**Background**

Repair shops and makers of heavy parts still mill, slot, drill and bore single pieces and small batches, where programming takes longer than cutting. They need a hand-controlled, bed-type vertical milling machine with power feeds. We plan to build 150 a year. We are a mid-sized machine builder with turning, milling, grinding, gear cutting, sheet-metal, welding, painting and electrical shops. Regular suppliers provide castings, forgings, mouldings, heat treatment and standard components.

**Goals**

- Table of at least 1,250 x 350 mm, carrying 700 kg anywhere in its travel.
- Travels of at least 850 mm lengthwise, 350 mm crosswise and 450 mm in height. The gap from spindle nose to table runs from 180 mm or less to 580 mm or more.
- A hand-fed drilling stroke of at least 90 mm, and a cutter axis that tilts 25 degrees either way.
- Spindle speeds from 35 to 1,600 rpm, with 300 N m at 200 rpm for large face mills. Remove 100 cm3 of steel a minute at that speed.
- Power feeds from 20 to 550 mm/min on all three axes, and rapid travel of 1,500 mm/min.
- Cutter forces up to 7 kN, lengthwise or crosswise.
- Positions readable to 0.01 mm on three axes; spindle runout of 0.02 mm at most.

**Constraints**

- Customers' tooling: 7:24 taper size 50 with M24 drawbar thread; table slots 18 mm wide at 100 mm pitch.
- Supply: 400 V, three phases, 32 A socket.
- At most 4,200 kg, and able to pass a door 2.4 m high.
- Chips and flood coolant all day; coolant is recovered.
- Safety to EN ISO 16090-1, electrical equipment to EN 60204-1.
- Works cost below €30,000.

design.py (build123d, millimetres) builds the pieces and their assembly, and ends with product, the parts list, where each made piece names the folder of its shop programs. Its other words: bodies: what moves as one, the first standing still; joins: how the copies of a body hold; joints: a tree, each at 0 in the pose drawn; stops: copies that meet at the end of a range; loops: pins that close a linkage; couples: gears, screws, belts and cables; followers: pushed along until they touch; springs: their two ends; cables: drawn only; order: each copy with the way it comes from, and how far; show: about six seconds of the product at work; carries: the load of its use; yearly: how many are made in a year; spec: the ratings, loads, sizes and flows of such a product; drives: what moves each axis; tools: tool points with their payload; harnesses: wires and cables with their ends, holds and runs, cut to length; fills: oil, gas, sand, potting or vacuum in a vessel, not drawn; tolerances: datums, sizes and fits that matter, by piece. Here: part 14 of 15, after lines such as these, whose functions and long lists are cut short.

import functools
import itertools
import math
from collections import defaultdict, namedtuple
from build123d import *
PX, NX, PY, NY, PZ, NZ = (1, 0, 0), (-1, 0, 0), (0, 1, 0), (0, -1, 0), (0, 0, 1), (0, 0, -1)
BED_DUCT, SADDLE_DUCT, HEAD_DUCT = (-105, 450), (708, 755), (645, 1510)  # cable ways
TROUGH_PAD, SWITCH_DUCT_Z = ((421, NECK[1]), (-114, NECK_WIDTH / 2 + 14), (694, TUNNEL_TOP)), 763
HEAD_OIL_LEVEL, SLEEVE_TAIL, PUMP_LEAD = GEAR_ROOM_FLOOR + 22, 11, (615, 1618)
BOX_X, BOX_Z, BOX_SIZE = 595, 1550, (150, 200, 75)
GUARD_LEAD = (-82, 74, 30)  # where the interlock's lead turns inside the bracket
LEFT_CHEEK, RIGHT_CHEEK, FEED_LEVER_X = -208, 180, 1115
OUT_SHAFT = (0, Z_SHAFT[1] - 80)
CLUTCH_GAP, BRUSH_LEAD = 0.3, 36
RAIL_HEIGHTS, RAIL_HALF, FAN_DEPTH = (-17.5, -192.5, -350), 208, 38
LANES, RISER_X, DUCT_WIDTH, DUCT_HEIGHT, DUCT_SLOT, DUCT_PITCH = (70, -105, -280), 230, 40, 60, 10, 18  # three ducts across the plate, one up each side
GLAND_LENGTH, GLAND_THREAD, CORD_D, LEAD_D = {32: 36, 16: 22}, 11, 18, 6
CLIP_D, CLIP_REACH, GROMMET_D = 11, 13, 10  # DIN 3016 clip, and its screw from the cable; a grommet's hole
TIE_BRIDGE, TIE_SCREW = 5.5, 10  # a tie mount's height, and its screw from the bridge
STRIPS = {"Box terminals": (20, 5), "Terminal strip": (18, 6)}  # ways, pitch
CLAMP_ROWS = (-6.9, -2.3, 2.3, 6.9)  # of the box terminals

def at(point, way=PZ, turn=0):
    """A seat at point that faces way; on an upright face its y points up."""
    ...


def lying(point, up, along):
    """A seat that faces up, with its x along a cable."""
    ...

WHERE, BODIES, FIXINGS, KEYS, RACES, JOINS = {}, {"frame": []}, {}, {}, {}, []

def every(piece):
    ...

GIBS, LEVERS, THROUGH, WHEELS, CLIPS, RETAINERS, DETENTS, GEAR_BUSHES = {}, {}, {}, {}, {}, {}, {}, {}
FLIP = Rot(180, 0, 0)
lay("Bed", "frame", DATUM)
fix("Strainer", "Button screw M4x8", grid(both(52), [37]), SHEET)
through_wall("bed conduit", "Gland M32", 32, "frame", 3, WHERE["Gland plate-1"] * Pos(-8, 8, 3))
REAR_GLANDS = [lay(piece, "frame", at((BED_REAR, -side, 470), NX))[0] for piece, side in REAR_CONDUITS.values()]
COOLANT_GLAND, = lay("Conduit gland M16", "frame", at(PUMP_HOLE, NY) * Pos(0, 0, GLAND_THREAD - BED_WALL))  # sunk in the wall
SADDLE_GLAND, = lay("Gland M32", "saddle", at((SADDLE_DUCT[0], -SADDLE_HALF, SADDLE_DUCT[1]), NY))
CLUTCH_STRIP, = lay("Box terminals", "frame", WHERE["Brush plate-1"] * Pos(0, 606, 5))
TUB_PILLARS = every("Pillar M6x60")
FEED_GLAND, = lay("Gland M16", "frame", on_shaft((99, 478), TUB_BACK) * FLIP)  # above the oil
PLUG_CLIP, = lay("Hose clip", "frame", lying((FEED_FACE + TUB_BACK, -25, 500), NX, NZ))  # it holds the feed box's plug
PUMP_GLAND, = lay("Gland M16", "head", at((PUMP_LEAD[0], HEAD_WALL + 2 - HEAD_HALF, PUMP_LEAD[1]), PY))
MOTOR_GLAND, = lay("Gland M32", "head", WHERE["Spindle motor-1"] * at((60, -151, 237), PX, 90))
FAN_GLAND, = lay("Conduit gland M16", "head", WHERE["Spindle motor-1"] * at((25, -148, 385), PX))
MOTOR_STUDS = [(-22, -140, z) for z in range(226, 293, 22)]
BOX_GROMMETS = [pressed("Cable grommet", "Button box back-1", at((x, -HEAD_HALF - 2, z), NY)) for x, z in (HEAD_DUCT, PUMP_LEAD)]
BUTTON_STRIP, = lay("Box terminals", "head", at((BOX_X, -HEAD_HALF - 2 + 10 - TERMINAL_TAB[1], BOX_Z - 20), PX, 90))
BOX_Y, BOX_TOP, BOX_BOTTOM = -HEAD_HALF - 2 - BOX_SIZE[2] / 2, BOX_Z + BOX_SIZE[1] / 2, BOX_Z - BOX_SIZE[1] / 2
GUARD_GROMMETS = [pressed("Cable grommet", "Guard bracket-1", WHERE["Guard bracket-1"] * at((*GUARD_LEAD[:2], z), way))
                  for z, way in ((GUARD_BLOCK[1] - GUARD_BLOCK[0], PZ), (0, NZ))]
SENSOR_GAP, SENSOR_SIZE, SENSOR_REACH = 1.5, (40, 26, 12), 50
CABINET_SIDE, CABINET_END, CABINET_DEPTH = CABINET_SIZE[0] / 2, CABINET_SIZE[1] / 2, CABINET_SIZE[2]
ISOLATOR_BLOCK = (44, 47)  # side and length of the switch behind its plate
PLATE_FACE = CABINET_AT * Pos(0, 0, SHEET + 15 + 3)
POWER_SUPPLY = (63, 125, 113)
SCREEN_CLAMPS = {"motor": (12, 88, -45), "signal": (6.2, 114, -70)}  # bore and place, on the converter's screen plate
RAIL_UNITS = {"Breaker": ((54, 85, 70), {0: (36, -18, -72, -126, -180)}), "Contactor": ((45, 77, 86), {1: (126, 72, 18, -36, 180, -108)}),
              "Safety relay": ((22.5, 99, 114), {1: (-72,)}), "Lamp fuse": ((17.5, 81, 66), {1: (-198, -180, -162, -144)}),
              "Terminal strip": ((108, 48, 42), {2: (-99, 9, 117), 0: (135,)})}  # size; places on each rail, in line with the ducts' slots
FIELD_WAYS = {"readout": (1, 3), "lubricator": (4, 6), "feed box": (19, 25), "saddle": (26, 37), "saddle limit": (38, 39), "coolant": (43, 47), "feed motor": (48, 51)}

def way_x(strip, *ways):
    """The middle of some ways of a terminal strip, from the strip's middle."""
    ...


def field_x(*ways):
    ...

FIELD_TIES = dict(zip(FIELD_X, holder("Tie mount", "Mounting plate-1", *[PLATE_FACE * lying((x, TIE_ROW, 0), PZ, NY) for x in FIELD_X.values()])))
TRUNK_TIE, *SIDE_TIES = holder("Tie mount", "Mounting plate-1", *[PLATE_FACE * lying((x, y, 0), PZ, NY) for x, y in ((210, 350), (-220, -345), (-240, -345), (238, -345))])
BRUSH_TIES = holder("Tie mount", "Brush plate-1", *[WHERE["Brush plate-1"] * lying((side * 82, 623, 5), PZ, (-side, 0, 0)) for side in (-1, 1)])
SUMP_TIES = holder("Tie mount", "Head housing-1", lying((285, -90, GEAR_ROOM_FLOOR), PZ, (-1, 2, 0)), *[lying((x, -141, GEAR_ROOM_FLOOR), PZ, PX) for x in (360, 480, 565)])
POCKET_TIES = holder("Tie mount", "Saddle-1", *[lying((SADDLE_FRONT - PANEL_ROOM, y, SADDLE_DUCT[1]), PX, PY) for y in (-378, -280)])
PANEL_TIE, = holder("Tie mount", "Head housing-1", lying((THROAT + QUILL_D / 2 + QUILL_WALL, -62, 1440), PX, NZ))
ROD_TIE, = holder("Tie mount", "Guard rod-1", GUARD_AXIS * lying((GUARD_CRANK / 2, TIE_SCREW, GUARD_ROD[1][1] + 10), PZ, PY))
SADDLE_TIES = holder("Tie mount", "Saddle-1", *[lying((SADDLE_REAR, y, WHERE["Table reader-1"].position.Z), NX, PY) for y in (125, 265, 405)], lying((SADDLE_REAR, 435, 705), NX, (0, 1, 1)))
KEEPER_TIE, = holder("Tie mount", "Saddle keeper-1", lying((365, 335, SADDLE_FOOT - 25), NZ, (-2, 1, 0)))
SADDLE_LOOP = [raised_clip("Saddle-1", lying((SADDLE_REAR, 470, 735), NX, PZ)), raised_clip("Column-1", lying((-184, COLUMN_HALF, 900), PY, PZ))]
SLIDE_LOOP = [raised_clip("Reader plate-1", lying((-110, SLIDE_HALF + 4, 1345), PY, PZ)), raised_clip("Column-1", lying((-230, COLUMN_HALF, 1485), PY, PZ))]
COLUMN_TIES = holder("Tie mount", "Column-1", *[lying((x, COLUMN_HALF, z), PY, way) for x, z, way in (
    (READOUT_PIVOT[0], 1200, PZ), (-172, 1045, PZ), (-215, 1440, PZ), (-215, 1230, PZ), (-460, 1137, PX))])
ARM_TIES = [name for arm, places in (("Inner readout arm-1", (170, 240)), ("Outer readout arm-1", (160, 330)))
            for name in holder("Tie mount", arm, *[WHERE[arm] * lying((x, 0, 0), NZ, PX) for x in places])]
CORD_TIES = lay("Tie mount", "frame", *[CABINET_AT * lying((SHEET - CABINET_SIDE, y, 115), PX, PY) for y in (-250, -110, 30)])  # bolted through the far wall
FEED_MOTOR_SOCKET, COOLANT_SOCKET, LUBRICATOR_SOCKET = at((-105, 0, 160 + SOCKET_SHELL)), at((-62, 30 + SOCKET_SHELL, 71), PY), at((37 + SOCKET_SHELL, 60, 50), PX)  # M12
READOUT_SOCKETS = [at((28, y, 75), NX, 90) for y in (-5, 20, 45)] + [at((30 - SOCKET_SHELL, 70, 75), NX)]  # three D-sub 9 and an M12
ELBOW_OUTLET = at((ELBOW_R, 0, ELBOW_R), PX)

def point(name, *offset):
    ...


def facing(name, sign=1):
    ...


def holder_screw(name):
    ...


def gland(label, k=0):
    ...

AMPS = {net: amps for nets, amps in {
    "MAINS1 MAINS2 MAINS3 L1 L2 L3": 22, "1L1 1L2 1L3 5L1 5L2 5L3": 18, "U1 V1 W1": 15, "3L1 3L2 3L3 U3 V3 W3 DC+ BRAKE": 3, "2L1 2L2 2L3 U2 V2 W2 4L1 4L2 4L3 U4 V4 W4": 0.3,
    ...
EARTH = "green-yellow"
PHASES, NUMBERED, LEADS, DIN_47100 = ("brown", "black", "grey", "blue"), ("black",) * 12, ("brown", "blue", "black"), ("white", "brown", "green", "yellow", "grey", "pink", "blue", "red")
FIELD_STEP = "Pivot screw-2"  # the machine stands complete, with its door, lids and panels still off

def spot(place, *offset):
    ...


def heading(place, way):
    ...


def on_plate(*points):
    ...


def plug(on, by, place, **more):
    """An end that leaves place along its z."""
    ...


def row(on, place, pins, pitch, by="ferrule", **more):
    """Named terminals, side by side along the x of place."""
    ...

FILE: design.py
def ways(strip, first, last, side, height, **more):
    """Neighbouring ways of a terminal strip, on its upper (1) or lower (-1) side."""
    piece = strip.rpartition("-")[0]
    half = RAIL_UNITS[piece][0][1] / 2 if piece in RAIL_UNITS else 10
    place = WHERE[strip] * lying((way_x(piece, first, last), side * half, height), (0, side, 0), PX)
    return row(strip, place, " ".join(str(way) for way in range(first, last + 1)), STRIPS[piece][1], **more)


def x1_block(way):
    return every("Terminal strip")[(way - 1) // STRIPS["Terminal strip"][0]]


def lug(screw, out, **more):
    """A ring lug between an earth screw's head and its toothed washer."""
    return {"on": screw, "by": "ring M8", "at": point(screw), "out": out, "row": facing(screw), **more}


def stripped(body, place, along):
    return {"by": "strip", "at": place, "along": along, "body": body}


def breakout(place, along):
    return {"at": place, "along": along}


def clip(name):
    return {"by": name, "at": point(name, 0, 0, CLIP_D / 2 + 2), "along": heading(WHERE[name], PX)}


def tie(name, d, **more):
    return {"tie": name, "at": point(name, 0, 0, TIE_BRIDGE + d / 2), "along": heading(WHERE[name], PX), **more}


def grip(name, depth, **more):
    """A gland, a grommet, or the foot of a conduit's socket."""
    return {"by": name, "at": point(name, 0, 0, depth), "along": facing(name), **more}


def dressed(start, *corners_and_end, **more):
    return {"via": [start, 0, *corners_and_end], "dressed": True, **more}


def covered_run(cover, *via):
    return {"via": list(via), "cover": cover}


def cores(start, end, nets, colours):
    """start and end are "name: pin pin ...", in the order of the nets."""
    (a, a_pins), (b, b_pins) = start.split(": "), end.split(": ")
    return a, b, [(net, p, q, EARTH if net == "PE" else colours[k], AMPS[net]) for k, (net, p, q) in enumerate(zip(nets.split(), a_pins.split(), b_pins.split(), strict=True))]


def cable(kind, start, end, nets, colours=NUMBERED, most=32, **more):
    """most: what its load draws, where that is less than the whole net carries."""
    a, b, table = cores(start, end, nets, colours)
    return {"kind": kind, "from": a, "to": b, "cores": [[*core, min(amps, most)] for *core, amps in table], **more}


def singles(size, start, end, nets, colours=NUMBERED, most=32):
    a, b, table = cores(start, end, nets, colours)
    return [[net, f"{a}.{p}", f"{b}.{q}", f"{size} {colour}", min(amps, most)] for net, p, q, colour, amps in table]


# ---- The mounting plate is wired on the bench: the power wires lie on the ducts' floors and rise on the right, the control wires lie above them and rise on the left
POWER_LEVEL, CONTROL_LEVEL, TRUNK_LEVEL = 16, 32, 49
TAGS = {"T1": "Transformer-1", "G1": "Power supply-1", "U1": "Converter-1", "R1": "Braking resistor-1", "X1": "Terminal strip-2", "X2": "Terminal strip-4", "K6": "Safety relay-1",
        **dict(zip(("K1", "K2", "K3", "K4", "K5", "K7"), every("Contactor"))), **{f"Q{k}": f"Breaker-{k}" for k in range(1, 6)}, **{f"F{k}": f"Lamp fuse-{k}" for k in range(1, 5)}}
BLOCK_WAYS, BLOCK_PITCH = STRIPS["Terminal strip"]
CLAMPS = {  # rows of terminals: their names, above (1) or below (-1) the unit, the row's middle, its pitch
    "Q": [("1 3 5", 1, 0, 18), ("2 4 6", -1, 0, 18)], "F": [("1", 1, 0, 0), ("2", -1, 0, 0)],
    "K": [("1 3 5", 1, 0, 8), ("2 4 6", -1, 0, 8), ("13 21 A1", 1, 0, 8), ("14 22 A2", -1, 0, 8)], "K6": [("A1 13 S34 A2", 1, 0, 5), ("14 S12 S21 S22", -1, 0, 5)],
    "G1": [("L N PE", -1, -18, 6), ("V+ M1 M2", -1, 18, 6)], "T1": [("0 24", -1, -10, 7), ("P1 P2 PE", -1, 8, 6), ("S1 S2", -1, 26, 7)],
    "U1": [("P PB", -1, -56, 8), ("RA RB DCM", -1, -38, 5), ("DI1 DI2 DI3", -1, -20, 5), ("L1 L2 L3", -1, -2, 8), ("PE", -1, 16, 0)], "R1": [("1 2", -1, 5, 5), ("T1 T2", -1, -13, 4)],
    **{tag: [(" ".join(str(way + 1) for way in range(blocks * BLOCK_WAYS)), side, 0, BLOCK_PITCH)] for tag, blocks, side in (("X1", 3, 1), ("X2", 1, -1))}}
CLAMP_REACH = {"Transformer": 60, "Converter": 126, "Braking resistor": 102, "Power supply": POWER_SUPPLY[1] / 2, **{piece: size[1] / 2 for piece, (size, _) in RAIL_UNITS.items()}}


def clamp_row(terminal):
    """The row in which a terminal such as "K1.A1" stands."""
    tag, pin = terminal.split(".")
    return next(([f"{tag}.{name}" for name in names.split()], *rest) for names, *rest in CLAMPS.get(tag) or CLAMPS[tag[0]] if pin in names.split())


def clamp(terminal, turned_over):
    """Where it is on the mounting plate, and the side to which its wire leaves."""
    unit, (names, side, middle, pitch) = TAGS[terminal.split(".")[0]], clamp_row(terminal)
    x, y, _ = spot(PLATE_FACE.inverse() * WHERE[unit])
    side *= -1 if turned_over else 1
    return x + middle + pitch * (names.index(terminal) - (len(names) - 1) / 2), y + side * CLAMP_REACH[unit.rpartition("-")[0]], side


def chains(size, table):
    """Each net is looped from terminal to terminal, with twin ferrules."""
    return [[net, a, b, size, AMPS[net.rpartition(">")[2]]] for net, path in table for a, b in itertools.pairwise(path.split())]


def three_phase(size, nets, *firsts):
    """The same chain for all three phases, from the terminals of the first."""
    rows = [clamp_row(first)[0] for first in firsts]
    poles = [names[names.index(first):] for first, names in zip(firsts, rows)]
    return chains(f"{size} mm2 black", [(net, " ".join(path)) for net, *path in zip(nets.split(), *poles)])


def duct_of(path):
    """The duct that carries a long run between two breakouts."""
    if any(isinstance(node, str) for node in path):
        return {}
    a, b = max(itertools.pairwise(path), key=lambda leg: math.dist(*leg))
    k = LANES.index(a[1]) if a[1] == b[1] else len(LANES) + (a[0] > 0)
    return {"in": every("Wiring duct")[k]} if math.dist(a, b) > 3 * DUCT_PITCH else {}


def ducted(table, level, riser, inlet=None, turned_over=False):
    """The ends, breakouts and runs of wires that leave each terminal through the nearest slot, and follow the ducts.
    inlet: the name of an end off the plate, and the corners from it into the upper duct."""
    groups, tree, laid_wires = {}, defaultdict(list), []
    for net, *terminals, size, amps in table:
        for k, terminal in enumerate(terminals):
            tag, pin = terminal.split(".")
            if tag in TAGS:
                x, y, side = clamp(terminal, turned_over)
                name, pins = groups.setdefault((tag, DUCT_PITCH * round(x / DUCT_PITCH), y, side), (f"{tag}/{pin}", {}))
                pins[pin], terminals[k] = spot(PLATE_FACE, x, y, min(level, CONTROL_LEVEL)), f"{name}.{pin}"
        laid_wires.append([net, *terminals, size, amps])

    def link(*nodes):
        for a, b in itertools.pairwise(nodes):
            tree[a].append(b)
            tree[b].append(a)

    ends, lanes = {}, defaultdict(set)
    for (tag, slot, y, side), (name, pins) in groups.items():
        lane, height = min((lane for lane in LANES if side * (lane - y) > 0), key=lambda lane: abs(lane - y)), min(level, CONTROL_LEVEL)
        unit = x1_block(int(min(pins))) if tag == "X1" else TAGS[tag]
        ends[name] = plug(unit, "lead" if tag == "R1" else "ferrule", PLATE_FACE * lying((slot, y, height), (0, side, 0), PX), pins=pins)
        fork = slot + math.copysign(DUCT_PITCH / 2, riser)
        link(name, *[(slot, lane - side * DUCT_WIDTH, height)] * (height < level), (slot, lane - side * DUCT_WIDTH / 2, level), (fork, lane, level))
        lanes[lane] |= {fork, riser}
    if inlet:
        link(*inlet)
        lanes[LANES[0]].add(inlet[-1][0])
    for lane, slots in lanes.items():
        link(*[(x, lane, level) for x in sorted(slots)])
    link(*[(riser, lane, level) for lane in sorted(lanes)])
    forks = [node for node in tree if len(tree[node]) > 2]
    names = {node: node for node in tree if isinstance(node, str)} | {node: f"b{k + 1}" for k, node in enumerate(sorted(forks))}
    runs = []
    for start in names:
        for node in tree[start]:
            path = [start, node]
            while path[-1] not in names:
                path += [other for other in tree[path[-1]] if other != path[-2]]
            if names[start] < names[path[-1]]:
                runs.append(dressed(names[start], *on_plate(*path[1:-1]), names[path[-1]], **duct_of(path)))
    return {"ends": ends, "holds": {names[node]: breakout(*on_plate(node), heading(PLATE_FACE, PY if node[0] == riser else PX)) for node in forks}, "runs": runs, "wires": laid_wires}


def harness(name, after, *parts, **own):
    """A harness from its own ends, holds, runs, wires and cables, and those of its parts."""
    whole = {"name": name, "after": after}
    for part in (own, *parts):
        for word, items in part.items():
            whole[word] = whole.get(word, {}) | items if isinstance(items, dict) else whole.get(word, []) + items
    return whole


UPWARD, DOWNWARD = heading(PLATE_FACE, PY), heading(PLATE_FACE, NY)
ISOLATOR_X, ISOLATOR_Y, ISOLATOR_Z = spot(PLATE_FACE.inverse() * WHERE["Isolator-1"], 0, 0, -26)


def isolator(pins, side, tier=0, **more):
    return row("Isolator-1", PLATE_FACE * lying((ISOLATOR_X, ISOLATOR_Y + side * ISOLATOR_BLOCK[0] / 2, ISOLATOR_Z + tier), (0, side, 0), PX), pins, 8, **more)


POWER_WIRES = [
    *chains("6 mm2 black", [("L1", "Q0.2 Q5.1"), ("L2", "Q0.4 Q5.3"), ("L3", "Q0.6 Q5.5")]), *three_phase(6, "L1 L2 L3", "Q5.1", "Q4.1", "Q3.1", "Q2.1", "Q1.1"),
    *three_phase(4, "1L1 1L2 1L3", "Q1.2", "K5.1"), *three_phase(4, "5L1 5L2 5L3", "K5.2", "U1.L1"),
    *three_phase(1.5, "2L1 2L2 2L3", "Q2.2", "K1.1"), *three_phase(1.5, "U2 V2 W2", "K1.2", "X2.16"),
    *three_phase(1.5, "3L1 3L2 3L3", "Q3.2", "K3.1", "K2.1"), *three_phase(1.5, "U3 V3 W3", "K2.2", "X1.48"),
    *chains("1.5 mm2 black", [("U3", "K3.6 K2.2"), ("V3", "K3.4 K2.4"), ("W3", "K3.2 K2.6"), ("6L1", "Q5.2 T1.P1"), ("6L2", "Q5.4 T1.P2")]),
    *three_phase(1.5, "4L1 4L2 4L3", "Q4.2", "K4.1"), *three_phase(1.5, "U4 V4 W4", "K4.2", "X1.44"),
    *chains("1.5 mm2 red", [("230L", "T1.S1 G1.L"), ("230N", "T1.S2 G1.N")]), *chains("1.5 mm2 silicone white", [("DC+", "U1.P R1.1"), ("BRAKE", "U1.PB R1.2")]),
    *chains(f"6 mm2 {EARTH}", [("PE", "Q0.PE X1.42"), ("PE", "U1.PE X1.40")]), *chains(f"2.5 mm2 {EARTH}", [("PE", "X2.13 X1.41")]),
    *chains(f"1.5 mm2 {EARTH}", [("PE", "T1.PE G1.PE X1.43")])]
CONTROL_WIRES = [
    *chains("1.5 mm2 dark blue", [("24V", "G1.V+ F2.1 F3.1 F4.1")]), *chains("1.5 mm2 blue-white", [("0V", "G1.M1 X1.2 X1.5 X1.22")]),
    *chains("0.75 mm2 blue-white", [("0V", "X1.53 K5.A2 K1.A2 K2.A2 K3.A2 K4.A2 X1.22"), ("0V", "U1.DCM G1.M2 K7.A2 K6.A2 X2.2 X2.12")]),
    *chains("0.75 mm2 red", [("24AC", "T1.24 F1.1"), ("LAMP", "F1.2 X2.4"), ("LAMP0", "T1.0 X2.5")]),
    *chains(f"1.5 mm2 {EARTH}", [("0V>PE", "G1.M1 X1.7"), ("LAMP0>PE", "T1.0 X1.8")]),
    *chains("0.75 mm2 dark blue", [
        ("+24V", "F2.2 K6.A1 X2.1 X2.6"), ("F3", "F3.2 K6.13"), ("ON", "R1.T1 U1.RA K7.13 K6.14 X1.19 X1.26 X1.30 K7.21"), ("MAIN", "R1.T2 K5.A1"), ("RUN", "U1.RB K1.A1"),
        ("AUX", "K5.13 F4.2 X1.1 X1.4 X1.52"), ("OIL", "K5.14 X2.11"), ("SHOT", "X1.33 X1.6"), ("COOL", "X1.31 K4.A1"), ("RAPID", "X1.32 K7.A1"),
        ("FWD", "X1.20 X1.27 K3.22"), ("FWD2", "K3.21 K2.A1"), ("REV", "X1.21 X1.28 K2.22"), ("REV2", "K2.21 K3.A1"),
        ("CL_X", "X1.23 X1.29"), ("CL_FEED", "K7.22 X1.24"), ("CL_RAPID", "K7.14 X1.25"),
        ("SAFE1", "X2.3 X1.38"), ("SAFE2", "X1.39 X1.34"), ("SAFE3", "X1.35 K6.S12"), ("S21", "K6.S21 X1.36"), ("S22", "X1.37 K6.S22"),
        ("RESET", "X2.7 K6.S34"), ("CW", "X2.8 U1.DI1"), ("CCW", "X2.9 U1.DI2"), ("STOP", "X2.10 U1.DI3")])]
ISOLATOR_WAY = ("Q0", (ISOLATOR_X, 275, ISOLATOR_Z), (ISOLATOR_X, 275, POWER_LEVEL), (ISOLATOR_X, LANES[0], POWER_LEVEL))
HARNESSES = [
    harness("Panel power", TAGS["X2"], ducted(POWER_WIRES, POWER_LEVEL, RISER_X, ISOLATOR_WAY), ends={"Q0": isolator("2 4 6 PE", 1, after="@switchgear")}),
    harness("Panel control", TAGS["X2"], ducted(CONTROL_WIRES, CONTROL_LEVEL, -RISER_X))]


# ---- Mains cord, earth bonds and the cabinet's fan
def field(first, last):
    return ways("Terminal strip-1", first, last, -1, 8) | {"on": x1_block(first)}


def bond(name, after, start, end, run, size=6):
    pins = [next(iter(terminal.get("pins", "1"))) for terminal in (start, end)]
    return harness(name, after, ends={"a": start, "b": end}, runs=[run], wires=singles(f"{size} mm2", f"a: {pins[0]}", f"b: {pins[1]}", "PE"))


WALL_EARTH, DOOR_EARTH, BOX_EARTH, TANK_EARTH, CABINET_EARTH, COLUMN_EARTH = FIXINGS["Earth stud"].names + FIXINGS["Frame earth"].names
MAINS = "MAINS1 MAINS2 MAINS3 N"
HARNESSES += [
    harness("Mains cord", "Mains plug-1",
            ends={"plug": row("Mains plug-1", WHERE["Mains plug-1"] * FLIP, "L1 L2 L3 N PE", 1, "lead"), "strip": stripped("frame", point(CORD_TIES[2], 45, 0, TIE_BRIDGE + CORD_D / 2), UPWARD),
                  "Q0": isolator("1 3 5 N", -1, -8), "Q0/PE": isolator("PE", -1, 12)},
            holds={"grip": grip(gland("mains"), 18), **{f"t{k + 1}": tie(name, CORD_D) for k, name in enumerate(CORD_TIES)}},
            runs=[["strip", 45, "t3", 140, "t2", 140, "t1", 305, "grip", 2910,
                   (-690, 190, 400), (-760, 260, 60), (-900, 520, 9), (-1150, 600, 9), (-1300, 350, 9), (-1150, 50, 9), (-850, 0, 9), (-700, 250, 20), "plug"],
                  dressed("strip", "Q0"), dressed("strip", *on_plate((-280, 100, 150), (ISOLATOR_X, 136, 150)), "Q0/PE")],  # the earth core lets go last
            cables=[cable("5x6 rubber cable H07RN-F", "plug: L1 L2 L3 N PE", "strip: 1 2 3 4 5", f"{MAINS} PE", PHASES, d=CORD_D)],
            wires=singles("6 mm2", "strip: 1 2 3 4", "Q0: 1 3 5 N", MAINS, PHASES) + singles("6 mm2", "strip: 5", "Q0/PE: PE", "PE")),
    bond("Cabinet bond", CABINET_EARTH, lug(CABINET_EARTH, DOWNWARD), field(54, 54) | {"after": "@switchgear"},
         dressed("a", *on_plate((281, -285, 50.5), (275, -315, 20), (275, -362, 20), (205, -398, 24), (field_x(54), -398, 15.5)), "b")),
    bond("Frame bond", COLUMN_EARTH, lug(COLUMN_EARTH, heading(PLATE_FACE, (-2, 0, 1))), field(42, 42) | {"after": "@switchgear"},
         dressed("a", *on_plate((field_x(42), -465, 5), (field_x(42), -435, 15.5)), "b")),
    bond("Door bond", WALL_EARTH, lug(WALL_EARTH, DOWNWARD), lug(DOOR_EARTH, DOWNWARD),
         ["a", 350, *on_plate((278, -270, 172), (240, -310, 205), (200, -250, 232)), "b"]),
    harness("Cabinet fan", "@switchgear",
            ends={"fan": row("Filter fan-1", PLATE_FACE * lying((CABINET_SIDE - FAN_DEPTH, -334, 41), NX, PZ), "+ -", 2, "lead"), "X1": field(52, 53)}, holds={"t": tie(SIDE_TIES[2], 3.5)},
            runs=[dressed("fan", *on_plate((238, -334, 41), (238, -318, 24), (238, -330, 7.3)), "t"),
                  dressed("t", *on_plate((238, -392, 7.3), (205, -412, 10), (field_x(52, 53), -412, 15.5)), "X1")],
            wires=singles("0.5 mm2", "X1: 52 53", "fan: + -", "AUX 0V", ("red", "black"), 0.3))]

# ---- The trunk to the head. The motor's screened cable and the fan's run unbroken through the button box; the others end there on X3, in its outer row
MOTOR = WHERE["Spindle motor-1"]
X3_Y, X3_Z = spot(WHERE[BUTTON_STRIP])[1:]
OUTER_LANE, INNER_LANE = X3_Y - 28, X3_Y + 25  # where the wires run beside the strip


def x3(first, last, clamps=0, **more):
    """Neighbouring ways of X3, in one of its four rows of clamps."""
    place = WHERE[BUTTON_STRIP] * Pos(way_x("Box terminals", first, last), CLAMP_ROWS[clamps], 17)
    return row(BUTTON_STRIP, place, " ".join(str(way) for way in range(first, last + 1)), STRIPS["Box terminals"][1], **more)


def x3_z(*numbers):
    return X3_Z + way_x("Box terminals", *numbers)


def x3_corner(first, last, lane=INNER_LANE):
    return (BOX_X + 31, lane, x3_z(first, last))


def converter(pins, x, height, pitch):
    return row("Converter-1", WHERE["Converter-1"] * lying((x, -CLAMP_REACH["Converter"], height), NY, PX), pins, pitch)


def screen_clamp(name, below=0):
    d, x, y = SCREEN_CLAMPS[name]
    return point("Converter-1", x, y - below, d / 2 + 2)


TWELVE, SIGNALS, SPINDLE = "1 2 3 4 5 6 7 8 9 10 11 12", "C24 COM AO GND AI 10V", "U1 V1 W1 PE"
GUARD_NETS, BUTTON_NETS = "+24V 0V SAFE1 LAMP LAMP0", "+24V RESET CW CCW STOP OIL 0V"
TRUNK_WAYS = (("signal", 1, 6), ("control", 7, 12), ("control", 13, 20))
TRUNK_OUTLET = WHERE[gland("cabinet top")] * ELBOW_OUTLET
HARNESSES.append(harness(
    "Head trunk", FIELD_STEP,
    ducted([*singles("0.75 mm2", f"duct: {TWELVE}", f"X2: {TWELVE}", f"{GUARD_NETS} {BUTTON_NETS}", most=1.5), *singles("0.75 mm2", "duct: 13 14 15 16", "X2: 16 17 18 15", "U2 V2 W2 PE", PHASES),
            *singles("2.5 mm2 flex", "X3/13: 20", "X2: 14", "PE")], TRUNK_LEVEL, RISER_X, ("duct", (RISER_X, LANES[0], TRUNK_LEVEL)), turned_over=True),
    ends={"duct": stripped("frame", *on_plate((RISER_X, 100, TRUNK_LEVEL)), UPWARD), "motor screen": stripped("frame", screen_clamp("motor", 20), UPWARD),
          "signal screen": stripped("frame", screen_clamp("signal", 20), UPWARD), "U1 motor": converter("U V W PE", 50, POWER_LEVEL, 9), "U1 signal": converter(SIGNALS, 50, 60, 5),
          "control": stripped("head", (572, OUTER_LANE + 4, 1532), PX), "signal": stripped("head", (572, OUTER_LANE + 4, 1510), (3, -1, -1)),
          **{f"X3/{first}": x3(first, last, 3) for _, first, last in TRUNK_WAYS},
          "motor": stripped("head", point(MOTOR_GLAND, 0, 0, -15), PX), "fan": row("Spindle motor-1", WHERE[FAN_GLAND] * Pos(0, 0, -GLAND_THREAD - 1), "U V W PE", 1, "lead"),
          **{stud: {"on": "Spindle motor-1", "by": "ring M5", "at": spot(MOTOR, p), "out": PX, "row": NY} for stud, p in zip(SPINDLE.split(), MOTOR_STUDS)}},
    holds={**{f"{name} clip": {"by": "Converter-1", "at": screen_clamp(name), "along": UPWARD} for name in SCREEN_CLAMPS}, "tie": tie(TRUNK_TIE, 22),
           "elbow": {"by": gland("cabinet top"), "at": spot(TRUNK_OUTLET, 0, 0, 8), "along": heading(TRUNK_OUTLET, PZ)}, "box": grip(gland("box supply"), 20),
           "motor out": grip(gland("box motor"), 20), "motor in": grip(MOTOR_GLAND, 20), "fan out": grip(gland("box fan"), 13), "fan in": grip(FAN_GLAND, 13)},
    runs=[dressed("U1 motor", *on_plate((160, 104, POWER_LEVEL), (198, 104, POWER_LEVEL)), "motor screen"), ["motor screen", 20, "motor clip", 136, "tie"],
          dressed("U1 signal", *on_plate((160, 112, 60), (200, 112, 60), (220, 140, 10)), "signal screen"), ["signal screen", 20, "signal clip", 162, "tie"], ["duct", 265, "tie"],
          covered_run("ties", "tie", 280, point(gland("cabinet top"), 0, 0, -10), point(gland("cabinet top"), 21, 0, 51), "elbow"),
          covered_run("conduit 26", "elbow", 2010, (-635, -335, 1826), (-590, -338, 1690), (-505, -335, 1540), (-385, -330, 1370), (-255, -325, 1200), (-120, -320, 1085),
                      (40, -310, 1030), (190, -295, 1070), (300, -270, 1200), (355, -240, 1360), (414, -220, 1479), "box"),
          ["box", 77, "control"], ["box", 80, "signal"],
          *[dressed(name, (BOX_X + 5, OUTER_LANE, x3_z(first, last)), x3_corner(first, last, OUTER_LANE), f"X3/{first}") for name, first, last in TRUNK_WAYS],
          ["box", 184, (549, BOX_Y, 1546), (566, BOX_Y, 1597), "motor out"], ["box", 200, (570, -208, 1560), (584, -226, 1610), "fan out"],
          covered_run("conduit 22", "motor out", 580, (578, -215, 1765), (604, -210, 1853), (583, -200, 1930), (508, -185, 1963), (409, -165, 1948), "motor in"),
          covered_run("conduit 13", "fan out", 690, (611, -215, 1763), (632, -210, 1861), (609, -200, 1946), (549, -185, 2008), (420, -160, 2055), "fan in"),
          ["motor in", 35, "motor"], ["fan in", 25, "fan"], *[dressed("motor", spot(MOTOR, 22, y - 4, z), stud) for stud, (_, y, z) in zip(SPINDLE.split(), MOTOR_STUDS)]],
    cables=[cable("4x4 screened flex cable", "motor screen: 1 2 3 4", "motor: 1 2 3 4", SPINDLE, PHASES), cable("4x0.75 flex cable", "duct: 13 14 15 16", "fan: U V W PE", "U2 V2 W2 PE", PHASES),
            cable("12x0.75 flex cable", f"duct: {TWELVE}", f"control: {TWELVE}", f"{GUARD_NETS} {BUTTON_NETS}", most=1.5),
            cable("6x0.25 screened flex cable", "signal screen: 1 2 3 4 5 6", "signal: 1 2 3 4 5 6", SIGNALS, DIN_47100)],
    wires=[*singles("4 mm2", "U1 motor: U V W PE", "motor screen: 1 2 3 4", SPINDLE, PHASES),
           *[wire for k, stud in enumerate(SPINDLE.split()) for wire in singles("4 mm2", f"motor: {k + 1}", f"{stud}: 1", stud, PHASES[k:])],
           *singles("0.25 mm2", f"U1 signal: {SIGNALS}", "signal screen: 1 2 3 4 5 6", SIGNALS, DIN_47100), *singles("0.25 mm2", "signal: 1 2 3 4 5 6", "X3/1: 1 2 3 4 5 6", SIGNALS, DIN_47100),
           *singles("0.75 mm2", "control: 1 2 3 4 5", "X3/7: 7 8 10 11 12", GUARD_NETS, most=1.5),
           *singles("0.75 mm2", "control: 6 7 8 9 10 11 12", "X3/13: 13 14 15 16 17 18 19", BUTTON_NETS, most=0.5)]))

# ---- The head's own leads end in the inner rows of X3; the buttons hang on a loop, so that their plate can be wired in front of the box
HEAD_BUTTONS = dict(zip(("RESET", "CW", "CCW", "STOP"), THROUGH["head buttons"][0]))
GUARD, BUTTON_SPINE = WHERE["Guard bracket-1"], (654, BOX_Y - 23)
GUARD_X, GUARD_Y, GUARD_Z = spot(GUARD, GUARD_LEAD)
AT_X3 = {"after": FIXINGS["Box terminals"].names[2]}


def contacts(button, pins="3 4"):
    return row(button, WHERE[button] * at((0, 0, -40), NZ, 90), pins, 5)


def guard_switch(pins, rise, **more):
    return row("Guard switch-1", GUARD * lying((GUARD_LEAD[0], 27, GUARD_LEAD[2] + rise), PY, PX), pins, 3.5, **more)


HARNESSES += [
    harness("Head buttons", FIELD_STEP,
            ends={"X3": x3(13, 17, 1), **{net: row(button, WHERE[button] * at((-10.5, 0, -34), NX), "3 4", 5) for net, button in HEAD_BUTTONS.items()}},
            holds={f"b {net}": breakout((*BUTTON_SPINE, point(HEAD_BUTTONS[net])[2]), PZ) for net in ("CW", "CCW", "STOP")},
            runs=[["X3", 175, (640, -214, 1554), (642, -244, 1545), (632, -245, 1485), (644, -240, 1466), "b STOP"], dressed("b STOP", "b CCW"), dressed("b CCW", "b CW"),
                  *[dressed(f"b {net}", point(HEAD_BUTTONS[net], -23, 0, -34), net) for net in ("CW", "CCW", "STOP")],
                  dressed("b CW", (*BUTTON_SPINE, point(HEAD_BUTTONS["RESET"])[2]), point(HEAD_BUTTONS["RESET"], -23, 0, -34), "RESET")],
            wires=chains("0.5 mm2 dark blue", [("+24V", "X3.13 STOP.3 CCW.3 CW.3 RESET.3"), *[(net, f"{net}.4 X3.{14 + k}") for k, net in enumerate(HEAD_BUTTONS)]])),
    bond("Head bond", BOX_EARTH, lug(BOX_EARTH, NZ), x3(20, 20, **AT_X3),
         dressed("a", (540, -194, 1556), (590, INNER_LANE, 1556), x3_corner(20, 20), "b"), 2.5),
    harness("Speed panel", holder_screw(PANEL_TIE),
            ends={"X3": x3(1, 6, **AT_X3), "box": stripped("head", point(BOX_GROMMETS[0], 0, 0, 6), PY), "panel": stripped("head", point(PANEL_TIE, 16, 0, 8.5), PZ),
                  "display": plug("Speed display-1", "pluggable 3.81 4", WHERE["Speed display-1"] * at((0, -33, -30), NZ)),
                  "dial": row("Speed dial-1", WHERE["Speed dial-1"] * at((0, 8, -18), NZ), "1 2 3", 4, "solder")},
            holds={"tie": tie(PANEL_TIE, LEAD_D), "grommet": grip(BOX_GROMMETS[0], -2, after="@button box")},
            runs=[dressed("X3", x3_corner(1, 6, -198), (HEAD_DUCT[0], -196, HEAD_DUCT[1]), "box"), ["box", 8, "grommet", 165, (643, -140, 1509), (632, -80, 1492), "tie", 16, "panel"],
                  ["panel", 150, (628, -58, 1385), (634, -40, 1382), (640, -36, 1415), "display"], ["panel", 190, (628, -62, 1350), (645, -35, 1330), "dial"]],
            cables=[cable("6x0.25 screened cable", "box: 1 2 3 4 5 6", "panel: 1 2 3 4 5 6", SIGNALS, DIN_47100, d=LEAD_D)],
            wires=[*singles("0.25 mm2", "X3: 1 2 3 4 5 6", "box: 1 2 3 4 5 6", SIGNALS, DIN_47100), *singles("0.25 mm2", "panel: 1 2 3 4", "display: 1 2 3 4", "C24 COM AO GND", DIN_47100),
                   *singles("0.25 mm2", "display: 4", "dial: 1", "GND", DIN_47100[3:]), *singles("0.25 mm2", "panel: 5 6", "dial: 2 3", "AI 10V", DIN_47100[4:])]),
    harness("Head oil pump", PUMP_GLAND,
            ends={"pump": row("Head oil pump-1", WHERE["Head oil pump-1"] * Pos(0, 0, 62), "+ -", 2, "lead"), "box": stripped("head", point(BOX_GROMMETS[1], 0, 0, 4), PY),
                  "X3": x3(18, 19, **AT_X3)},
            holds={**{f"t{k + 1}": tie(name, LEAD_D) for k, name in enumerate(SUMP_TIES)}, "gland": grip(PUMP_GLAND, 6)},
            runs=[["pump", 130, (270, -25, 1582), "t1", 100, "t2", 121, "t3", 86, "t4", 155, (600, -122, 1556), (615, -104, 1590), (615, -120, 1615), "gland", 30, "box"],
                  dressed("box", (PUMP_LEAD[0], -190, PUMP_LEAD[1]), x3_corner(18, 19), "X3")],
            cables=[cable("2x0.75 PUR cable", "box: 1 2", "pump: + -", "OIL 0V", LEADS, 0.5, d=LEAD_D)], wires=singles("0.75 mm2", "X3: 18 19", "box: 1 2", "OIL 0V", LEADS, 0.5)),
    harness("Lamp", "Work lamp-1",
            ends={"lamp": row("Work lamp-1", WHERE["Work lamp-1"] * at((32, 12, 12), PX), "1 2", 2, "lead"), "box": stripped("head", point(gland("box lamp"), 0, 0, -16), PZ), "X3": x3(11, 12)},
            holds={"gland": grip(gland("box lamp"), 6)},
            runs=[["lamp", 120, "gland", 22, "box"], dressed("box", (546, BOX_Y, 1490), (546, INNER_LANE - 4, 1500), (546, INNER_LANE - 4, x3_z(11, 12)), x3_corner(11, 12), "X3")],
            cables=[cable("2x0.75 PUR cable", "box: 1 2", "lamp: 1 2", "LAMP LAMP0", LEADS, d=LEAD_D)], wires=singles("0.75 mm2", "X3: 11 12", "box: 1 2", "LAMP LAMP0", LEADS)),
    harness("Slide limit", "Work lamp-1",
            ends={"switch": row("Limit switch-1", WHERE["Limit switch-1"] * at((-46, 0, 18), NX), "11 12", 2, "lead"), "box": stripped("head", point(gland("box switch"), 0, 0, -10), PX),
                  "X3": x3(9, 10, 1)},
            holds={"fitting": grip(gland("box switch"), 13)},
            runs=[covered_run("conduit 9", "fitting", 845, (449, -215, 1458), (388, -215, 1392), (322, -232, 1262), (241, -236, 1174),
                              (145, -250, 1168), (59, -275, 1233), (-9, -272, 1327), "switch"),
                  ["fitting", 23, "box"], dressed("box", (538, BOX_Y, 1479), (538, INNER_LANE + 4, 1479), (538, INNER_LANE + 4, x3_z(9, 10)), x3_corner(9, 10), "X3")],
            cables=[cable("2x0.75 flex cable", "box: 1 2", "switch: 11 12", "GUARD2 SAFE1", LEADS)], wires=singles("0.75 mm2", "X3: 9 10", "box: 1 2", "GUARD2 SAFE1", LEADS)),
    harness("Guard switch", "Guard switch-1",
            ends={"switch": guard_switch("11 X1 X2", 3), "bracket": stripped("head", (GUARD_X, GUARD_Y, GUARD_Z + 18), PZ), "box": stripped("head", point(gland("box lamp", 1), 0, 0, -16), PZ),
                  "X3": x3(7, 9, after="@guard")},
            holds={"grommet": grip(GUARD_GROMMETS[0], -2), "gland": grip(gland("box lamp", 1), 6, after="@guard")},
            runs=[dressed("switch", (GUARD_X, GUARD_Y, GUARD_Z + 3), "bracket"), ["bracket", 13, "grommet", 52, "gland", 22, "box"],
                  dressed("box", (576, BOX_Y, 1490), (576, INNER_LANE - 4, 1497), (576, INNER_LANE - 4, x3_z(7, 9)), x3_corner(7, 9), "X3")],
            cables=[cable("3x0.75 PUR cable", "box: 1 2 3", "bracket: 1 2 3", "+24V 0V GUARD2", LEADS, 0.1, d=LEAD_D)],
            wires=[*singles("0.75 mm2", "X3: 7 8 9", "box: 1 2 3", "+24V 0V GUARD2", LEADS, 0.1), *singles("0.75 mm2", "bracket: 1 2 3", "switch: 11 X1 X2", "+24V 0V GUARD2", LEADS, 0.1)]),

    harness("Guard sensor", "@guard rod",
            ends={"sensor": row("Guard sensor-1", WHERE["Guard sensor-1"] * at((-10, SENSOR_SIZE[1] / 2, 6), PY), "1 3 4", 1, "lead"),
                  "bracket": stripped("head", (GUARD_X, GUARD_Y, GUARD_Z - 16), PZ), "switch": guard_switch("12 X1 X2", -3)},
            holds={"grommet": grip(GUARD_GROMMETS[1], -2), "tie": tie(ROD_TIE, 5.5)},
            runs=[["sensor", 140, (672, -212, 1242), (672, -225, 1280), "tie", 220, (595, -282, 1288), (560, -262, 1280), (572, -222, 1292), "grommet", 12, "bracket"],
                  dressed("bracket", (GUARD_X, GUARD_Y, GUARD_Z - 3), "switch")],
            cables=[cable("3x0.5 PUR robot cable", "bracket: 1 2 3", "sensor: 1 3 4", "GUARD1 0V GUARD2", LEADS, 0.1, d=5.5)],
            wires=singles("0.5 mm2", "switch: 12 X1 X2", "bracket: 1 2 3", "GUARD1 0V GUARD2", LEADS, 0.1))]


# ---- Two conduits from the cabinet into the bed: one for the feed motor and the coolant pump, one for the saddle and the feed box
def in_ribs(x, side):
    """A place in the cable way through the bed's cross ribs; the control cables take its near side (-1)."""
    return (x, BED_DUCT[0] + side * 13, BED_DUCT[1] - 12)


def feed_switch(k, **more):
    return row(f"Feed switch-{k}", WHERE[f"Feed switch-{k}"] * at((0, 0, -52), NZ), "1 2 4 6", 6, **more)


SADDLE_BUTTONS = dict(zip(("COOL", "RAPID", "SHOT", "stop"), [name for label in ("selector", "saddle buttons", "stop") for name in THROUGH[label][0]]))
FEED_PLUG = {"by": "M12 8", "at": point(PLUG_CLIP, 22, 20, 8), "body": "frame"}
FEED_NETS, SADDLE_NETS = "ON FWD REV 0V CL_X CL_FEED CL_RAPID 0V", "ON FWD REV CL_X ON COOL RAPID SHOT SAFE2 SAFE3 S21 S22"
HARNESSES += [
    harness("Bed power", FIELD_STEP,
            ends={"X1/43": field(*FIELD_WAYS["coolant"]), "X1/48": field(*FIELD_WAYS["feed motor"]), "tank": lug(TANK_EARTH, PY, after=TANK_EARTH),
                  "feed motor": plug("Feed motor-1", "M12 power 4", WHERE["Feed motor-1"] * FEED_MOTOR_SOCKET, fitted_in_place=True),
                  "pump": plug("Coolant pump-1", "M12 power 4", WHERE["Coolant pump-1"] * COOLANT_SOCKET, fitted_in_place=True)},
            holds={"t1": tie(FIELD_TIES["coolant"], 8.8), "t2": tie(FIELD_TIES["feed motor"], 8), "cabinet": grip(gland("cabinet power"), 20), "bed": grip(REAR_GLANDS[0], 20),
                   "bed out": grip(COOLANT_GLAND, 13), "tank in": grip(gland("tank cable"), 13), "rear": breakout(in_ribs(-200, 1), PX), "front": breakout(in_ribs(560, 1), PX)},
            runs=[["X1/43", 46, "t1", 145, "cabinet"], ["X1/48", 46, "t2", 125, "cabinet"],
                  covered_run("conduit 26", "cabinet", 580, (-726, -190, 691), (-794, -190, 570), (-790, -190, 452), (-715, -190, 428), "bed"),
                  ["bed", 450, "rear"], covered_run("conduit 13", "rear", 785, "front"), ["front", 170, (615, -75, 385), "feed motor"], ["bed", 250, (-480, -200, 490), "bed out"],
                  covered_run("grey conduit 13", "bed out", 665, (-440, -370, 470), (-425, -415, 370), (-400, -430, 190), (-300, -490, 160), "tank in"),
                  ["tank in", 87, "pump"], ["tank in", 105, (-115, -495, 240), (-125, -505, 260), "tank"]],
            cables=[cable("4x1.5 PUR cable", "X1/48: 48 49 50 51", "feed motor: 1 2 3 4", "U3 V3 W3 PE", PHASES),
                    cable("4x0.75 PUR cable", "X1/43: 44 45 46 47", "pump: 1 2 3 4", "U4 V4 W4 PE", PHASES)],
            wires=singles("2.5 mm2", "X1/43: 43", "tank: 1", "PE")),
    harness("Bed control", FIELD_STEP,
            ends={"X1/19": field(*FIELD_WAYS["feed box"]), "X1/26": field(*FIELD_WAYS["saddle"]), "X1/38": field(*FIELD_WAYS["saddle limit"]),
                  "feed box": FEED_PLUG | {"out": NY, "mates": "Clutches.plug", "fitted_in_place": True},
                  "limit": row("Saddle switch-1", WHERE["Saddle switch-1"] * at((0, 25, 24), PY), "11 12", 2, "lead"),
                  "panel": stripped("saddle", point(POCKET_TIES[0], 14, 0, TIE_BRIDGE + 5.1), PY),
                  "lever": feed_switch(1), **{name: contacts(button, "11 12 21 22" if name == "stop" else "3 4") for name, button in SADDLE_BUTTONS.items()}},
            holds={"t1": tie(FIELD_TIES["feed box"], 8.1), "t2": tie(FIELD_TIES["saddle"], 10.2), "t3": tie(FIELD_TIES["saddle limit"], 5.6), "cabinet": grip(gland("cabinet control"), 20),
                   "bed": grip(REAR_GLANDS[1], 20), "rear": breakout(in_ribs(-200, -1), PX), "front": breakout(in_ribs(560, -1), PX),
                   "bed out": grip(gland("bed conduit"), 20), "limit out": grip(gland("bed cable"), 13),
                   "saddle": grip(SADDLE_GLAND, 20), "t4": tie(POCKET_TIES[0], 10.2), "t5": tie(POCKET_TIES[1], 5.6),
                   **{f"b {name}": breakout(point(SADDLE_BUTTONS[name], 0, 0, -58), PY) for name in ("RAPID", "SHOT")}},
            runs=[["X1/19", 46, "t1", 150, "cabinet"], ["X1/26", 46, "t2", 114, "cabinet"], ["X1/38", 46, "t3", 115, "cabinet"],
                  covered_run("conduit 22", "cabinet", 435, (-708, -60, 669), (-712, -60, 520), "bed"), ["bed", 440, "rear"], covered_run("conduit 22", "rear", 785, "front"),
                  ["front", 410, (760, -160, 450), (870, -150, 474), "feed box"],
                  ["front", 290, (675, -170, 510), "bed out"], ["front", 295, (700, -170, 490), "limit out"],
                  covered_run("conduit 22", "bed out", 780, (600, -372, 480), (530, -440, 410), (590, -520, 375), (690, -590, 510), (707, -600, 673), "saddle"),
                  covered_run("conduit 9", "limit out", 420, (722, -390, 470), (718, -455, 520), (708, -400, 580), "limit"), ["saddle", 145, "t4", 14, "panel", 90, "t5"],
                  covered_run("sleeve", "t5", 330, *[(SADDLE_DUCT[0], y, SWITCH_DUCT_Z) for y in (-215, -65)], (718, -20, 738), "lever"),
                  ["panel", 130, (692, -325, 742), (692, -290, 740), (700, -278, 746), "b SHOT"], dressed("b SHOT", "b RAPID"), dressed("b SHOT", "SHOT"), dressed("b RAPID", "RAPID"),
                  *[dressed(start, point(SADDLE_BUTTONS[name], 0, 0, -58), name) for start, name in (("b RAPID", "COOL"), ("b SHOT", "stop"))]],
            cables=[cable("8x0.5 PUR cable", "X1/19: 19 20 21 22 23 24 25 22", "feed box: 1 2 3 4 5 6 7 8", FEED_NETS, most=1.5),
                    cable("12x0.75 flex cable", "X1/26: 26 27 28 29 30 31 32 33 34 35 36 37", f"panel: {TWELVE}", SADDLE_NETS, most=1),
                    cable("2x0.75 flex cable", "X1/38: 38 39", "limit: 11 12", "SAFE1 SAFE2", LEADS)],
            wires=[*singles("0.75 mm2", "panel: 1 2 3 4", "lever: 1 2 4 6", "ON FWD REV CL_X", most=1), *singles("0.75 mm2", "panel: 9 10 11 12", "stop: 11 12 21 22", "SAFE2 SAFE3 S21 S22"),
                   *chains("0.75 mm2 black", [("ON", "panel.5 SHOT.3 RAPID.3 COOL.3"), ("COOL", "panel.6 COOL.4"), ("RAPID", "panel.7 RAPID.4"), ("SHOT", "panel.8 SHOT.4")])])]

# ---- In the feed box's oil mist the wires are PTFE. The clutch loom is laid before the hood goes on; the levers' leads come with the hood, and are connected through its lid.
# A comb bridges the ways 8 to 10 of X4, the clutches' common return
X4_X, X4_SPINE, BLUES = point(CLUTCH_STRIP, 0, 0, 8)[0], 580, ("dark blue",) * 7
BRUSHES = {"CL_Y": (1, "X4/4.4", "X4/4.8"), "CL_X": (2, "X4/11.11", "X4/4.9"), "CL_Z": (3, "X4/11.17", "X4/4.8"), "CL_FEED": (4, "X4/11.12", "X4/4.10"), "CL_RAPID": (5, "X4/11.13", "X4/4.10")}
HOOD_ON = {"after": "@feed hood"}


def brush_corner(k):
    return point(f"Brush holder-{k}", BRUSH_LEAD, 0, 7)


HARNESSES += [
    harness("Clutches", FIXINGS["Brush plate"].names[0],
            ends={"plug": FEED_PLUG | {"out": PY, "mates": "Bed control.feed box"}, "tub": stripped("frame", point(FEED_GLAND, 0, 0, -24), PX),
                  "X4/4": ways(CLUTCH_STRIP, 4, 10, -1, 8), "X4/11": ways(CLUTCH_STRIP, 11, 17, -1, 8),
                  **{net: row(f"Brush holder-{k}", WHERE[f"Brush holder-{k}"] * lying((27, 0, 7), PX, PZ), "+ -", 5, "screw") for net, (k, _, _) in BRUSHES.items()}},
            holds={"gland": grip(FEED_GLAND, 6), "right pillar": {"tie": "Pillar M6x70-2", "at": point("Pillar M6x70-2", 0, -7, 35), "along": PX},
                   "rear tie": {"tie": TUB_PILLARS[0], "at": point(TUB_PILLARS[0], 8.4, 0, 30), "along": PX},
                   "rapid": breakout((970, 99, 495), PX), "rear": breakout((1005, 100, 495), PX),
                   "left bush": breakout((X4_X, *brush_corner(3)[1:]), PY), "right bush": breakout((X4_X, *brush_corner(2)[1:]), PY),
                   "left": breakout((X4_X, way_x("Box terminals", 4, 10), X4_SPINE), PY), "right": breakout((X4_X, way_x("Box terminals", 11, 17), X4_SPINE), PY)},
            runs=[["plug", 190, (893, 25, 478), (850, 50, 478), (842, 85, 478), "gland", 30, "tub"], dressed("tub", "rear tie"),
                  dressed("left bush", (X4_X, -109, 588), point("Brush holder-1", 46, 0, 7), "CL_Y"), dressed("left bush", brush_corner(3), "CL_Z"), dressed("left bush", "left"),
                  dressed("left", "X4/4"), dressed("left", "right"), dressed("right", "X4/11"), dressed("right", "right bush"), dressed("right bush", brush_corner(2), "CL_X"),
                  dressed("right bush", (X4_X + 2, 101, 580), (X4_X, 96, 550), (1090, 92, 550), (1080, 90, 565), "right pillar"),
                  dressed("right pillar", (1040, 90, 565), (1040, 100, 495), "rear", cover="sleeve"), dressed("rear", "rapid"), dressed("rapid", "rear tie"),
                  dressed("rear", (995, 98, OUT_SHAFT[1]), "CL_FEED"), dressed("rapid", (976, 97, OUT_SHAFT[1]), "CL_RAPID")],
            cables=[cable("8x0.34 PUR cable", "plug: 1 2 3 4 5 6 7 8", "tub: 1 2 3 4 5 6 7 8", FEED_NETS, DIN_47100, 1.5, d=LEAD_D)],
            wires=[*singles("0.34 mm2", "tub: 1 2 3 4", "X4/4: 5 6 7 8", "ON FWD REV 0V", DIN_47100, 1.5),
                   *singles("0.34 mm2", "tub: 5 6 7", "X4/11: 11 12 13", "CL_X CL_FEED CL_RAPID", DIN_47100[4:]),
                   *singles("0.34 mm2", "tub: 8", "X4/4: 9", "0V", DIN_47100[7:], 1.5), *singles("0.75 mm2 PTFE", "X4/4: 5 6 7", "X4/11: 16 15 14", "ON FWD REV", BLUES, 1),
                   *[[wire_net, way, f"{net}.{pole}", f"0.75 mm2 PTFE {colour}", AMPS[net]] for net, (_, feed, back) in BRUSHES.items()
                     for wire_net, way, pole, colour in ((net, feed, "+", "dark blue"), ("0V", back, "-", "blue-white"))]]),
    harness("Saddle lever", "Feed switch-2", ends={"lever": feed_switch(2), "X4": ways(CLUTCH_STRIP, 4, 7, 1, 8, **HOOD_ON)}, holds={"tie": tie(BRUSH_TIES[0], 3.9, **HOOD_ON)},
            runs=[["lever", 75, "tie"], dressed("tie", (X4_X, -66, 623), (X4_X, -52, 629), (X4_X, -25, 629), "X4")],
            wires=singles("0.75 mm2 PTFE", "X4: 5 6 7 4", "lever: 1 2 4 6", "ON FWD REV CL_Y", BLUES, 1)),
    harness("Lift lever", "Feed switch-3", ends={"lever": feed_switch(3), "X4": ways(CLUTCH_STRIP, 14, 17, 1, 8, **HOOD_ON)}, holds={"tie": tie(BRUSH_TIES[1], 3.9, **HOOD_ON)},
            runs=[dressed("lever", (FEED_LEVER_X, 108, 562), (X4_X, 104, 623), "tie"), dressed("tie", (X4_X, 66, 623), (X4_X, 52, 629), (X4_X, 25, 629), "X4")],
            wires=singles("0.75 mm2 PTFE", "X4: 16 15 14 17", "lever: 1 2 4 6", "ON FWD REV CL_Z", BLUES, 1))]

# ---- On the far side: the lubricator's cable, and the readout's supply with the three reading heads' cables
READERS = ("Table reader", "Saddle reader", "Column reader")
HARNESSES += [
    harness("Lubricator", FIELD_STEP, ends={"X1": field(*FIELD_WAYS["lubricator"]), "pump": plug("Oil pump-1", "M12 4", WHERE["Oil pump-1"] * LUBRICATOR_SOCKET)},
            holds={"t1": tie(FIELD_TIES["lubricator"], LEAD_D), "t2": tie(SIDE_TIES[1], LEAD_D), "gland": grip(gland("cabinet back", 1), 6)},
            runs=[["X1", 46, "t1", 265, *on_plate((-150, -470, 8), (-215, -470, 8), (-242, -420, 8)), "t2", 88, "gland", 260, "pump"]],
            cables=[cable("3x0.75 PUR cable", "X1: 4 5 6", "pump: 1 3 4", "AUX 0V SHOT", LEADS, 0.4, d=LEAD_D)]),
    harness("Readout", FIELD_STEP,
            ends={"X1": field(*FIELD_WAYS["readout"]), "supply": plug("Readout-1", "M12 5", WHERE["Readout-1"] * READOUT_SOCKETS[3]),
                  **{name: plug(f"{name}-1", "lead", WHERE[f"{name}-1"] * at((-35, 0, 11), NX)) for name in READERS},
                  **{axis: plug("Readout-1", "D-sub 9", WHERE["Readout-1"] * place, keyed=f"axis letter {axis} on its hood") for axis, place in zip("XYZ", READOUT_SOCKETS)}},
            holds={"t1": tie(FIELD_TIES["readout"], LEAD_D), "t2": tie(SIDE_TIES[0], LEAD_D), "gland": grip(gland("cabinet back"), 6), "keeper": tie(KEEPER_TIE, 4.5),
                   **{f"s{k + 1}": tie(name, 4.5) for k, name in enumerate(SADDLE_TIES)}, **{f"a{k + 1}": tie(name, 11.8) for k, name in enumerate(ARM_TIES)},
                   **{f"c{k + 1}": tie(name, d) for k, (name, d) in enumerate(zip(COLUMN_TIES, (11.8, 7.6, 4.5, 4.5, LEAD_D)))},
                   "saddle": clip(SADDLE_LOOP[0]), "column foot": clip(SADDLE_LOOP[1]), "slide": clip(SLIDE_LOOP[0]), "column": clip(SLIDE_LOOP[1])},
            runs=[["X1", 46, "t1", 205, *on_plate((-160, -455, 8), (-200, -455, 8), (-218, -420, 8)), "t2", 210,
                   *on_plate((-235, -318, 22), (-262, -285, 32), (-272, -225, 26)), "gland", 130, "c5", 210, "c1"],
                  ["Table reader", 95, "s1", 141, "s2", 141, "s3", 140, "saddle"], ["Saddle reader", 150, "keeper", 190, (300, 375, 625), "s4", 165, (275, 470, 760), (245, 475, 780), "saddle"],
                  covered_run("spiral", "saddle", 850, (200, 460, 600), (30, 390, 520), (-150, 320, 680), "column foot"), ["column foot", 165, "c2", 210, "c1"],
                  ["Column reader", 180, (-150, 265, 1420), (-115, 310, 1420), "slide"],
                  covered_run("conduit 7.5", "slide", 520, (-112, 315, 1250), (-170, 312, 1190), (-228, 308, 1250), "column"),
                  ["column", 170, (-226, 290, 1525), (-216, 252, 1510), "c3", 220, "c4", 180, (-222, 250, 1170), (-252, 252, 1148), (-285, 252, 1170), "c1"],
                  covered_run("spiral", "c1", 295, (-285, 280, 1265), (-235, 370, 1325), "a1", 70, "a2", 310, (-100, 570, 1320), (-10, 588, 1370), "a3", 180, "a4"),
                  *[["a4", 275, (300, 660, 1425), (350, 660 + 15 * k, 1510), name] for k, name in enumerate(("X", "Y", "Z", "supply"))]],
            cables=[cable("3x0.75 PUR cable", "X1: 1 2 3", "supply: 1 3 5", "AUX 0V PE", LEADS, 0.6, d=LEAD_D),
                    *[{"kind": "8x0.14 screened robot cable", "d": 4.5, "from": name, "to": axis, "amps": 0.1} for name, axis in zip(READERS, "XYZ")]])]
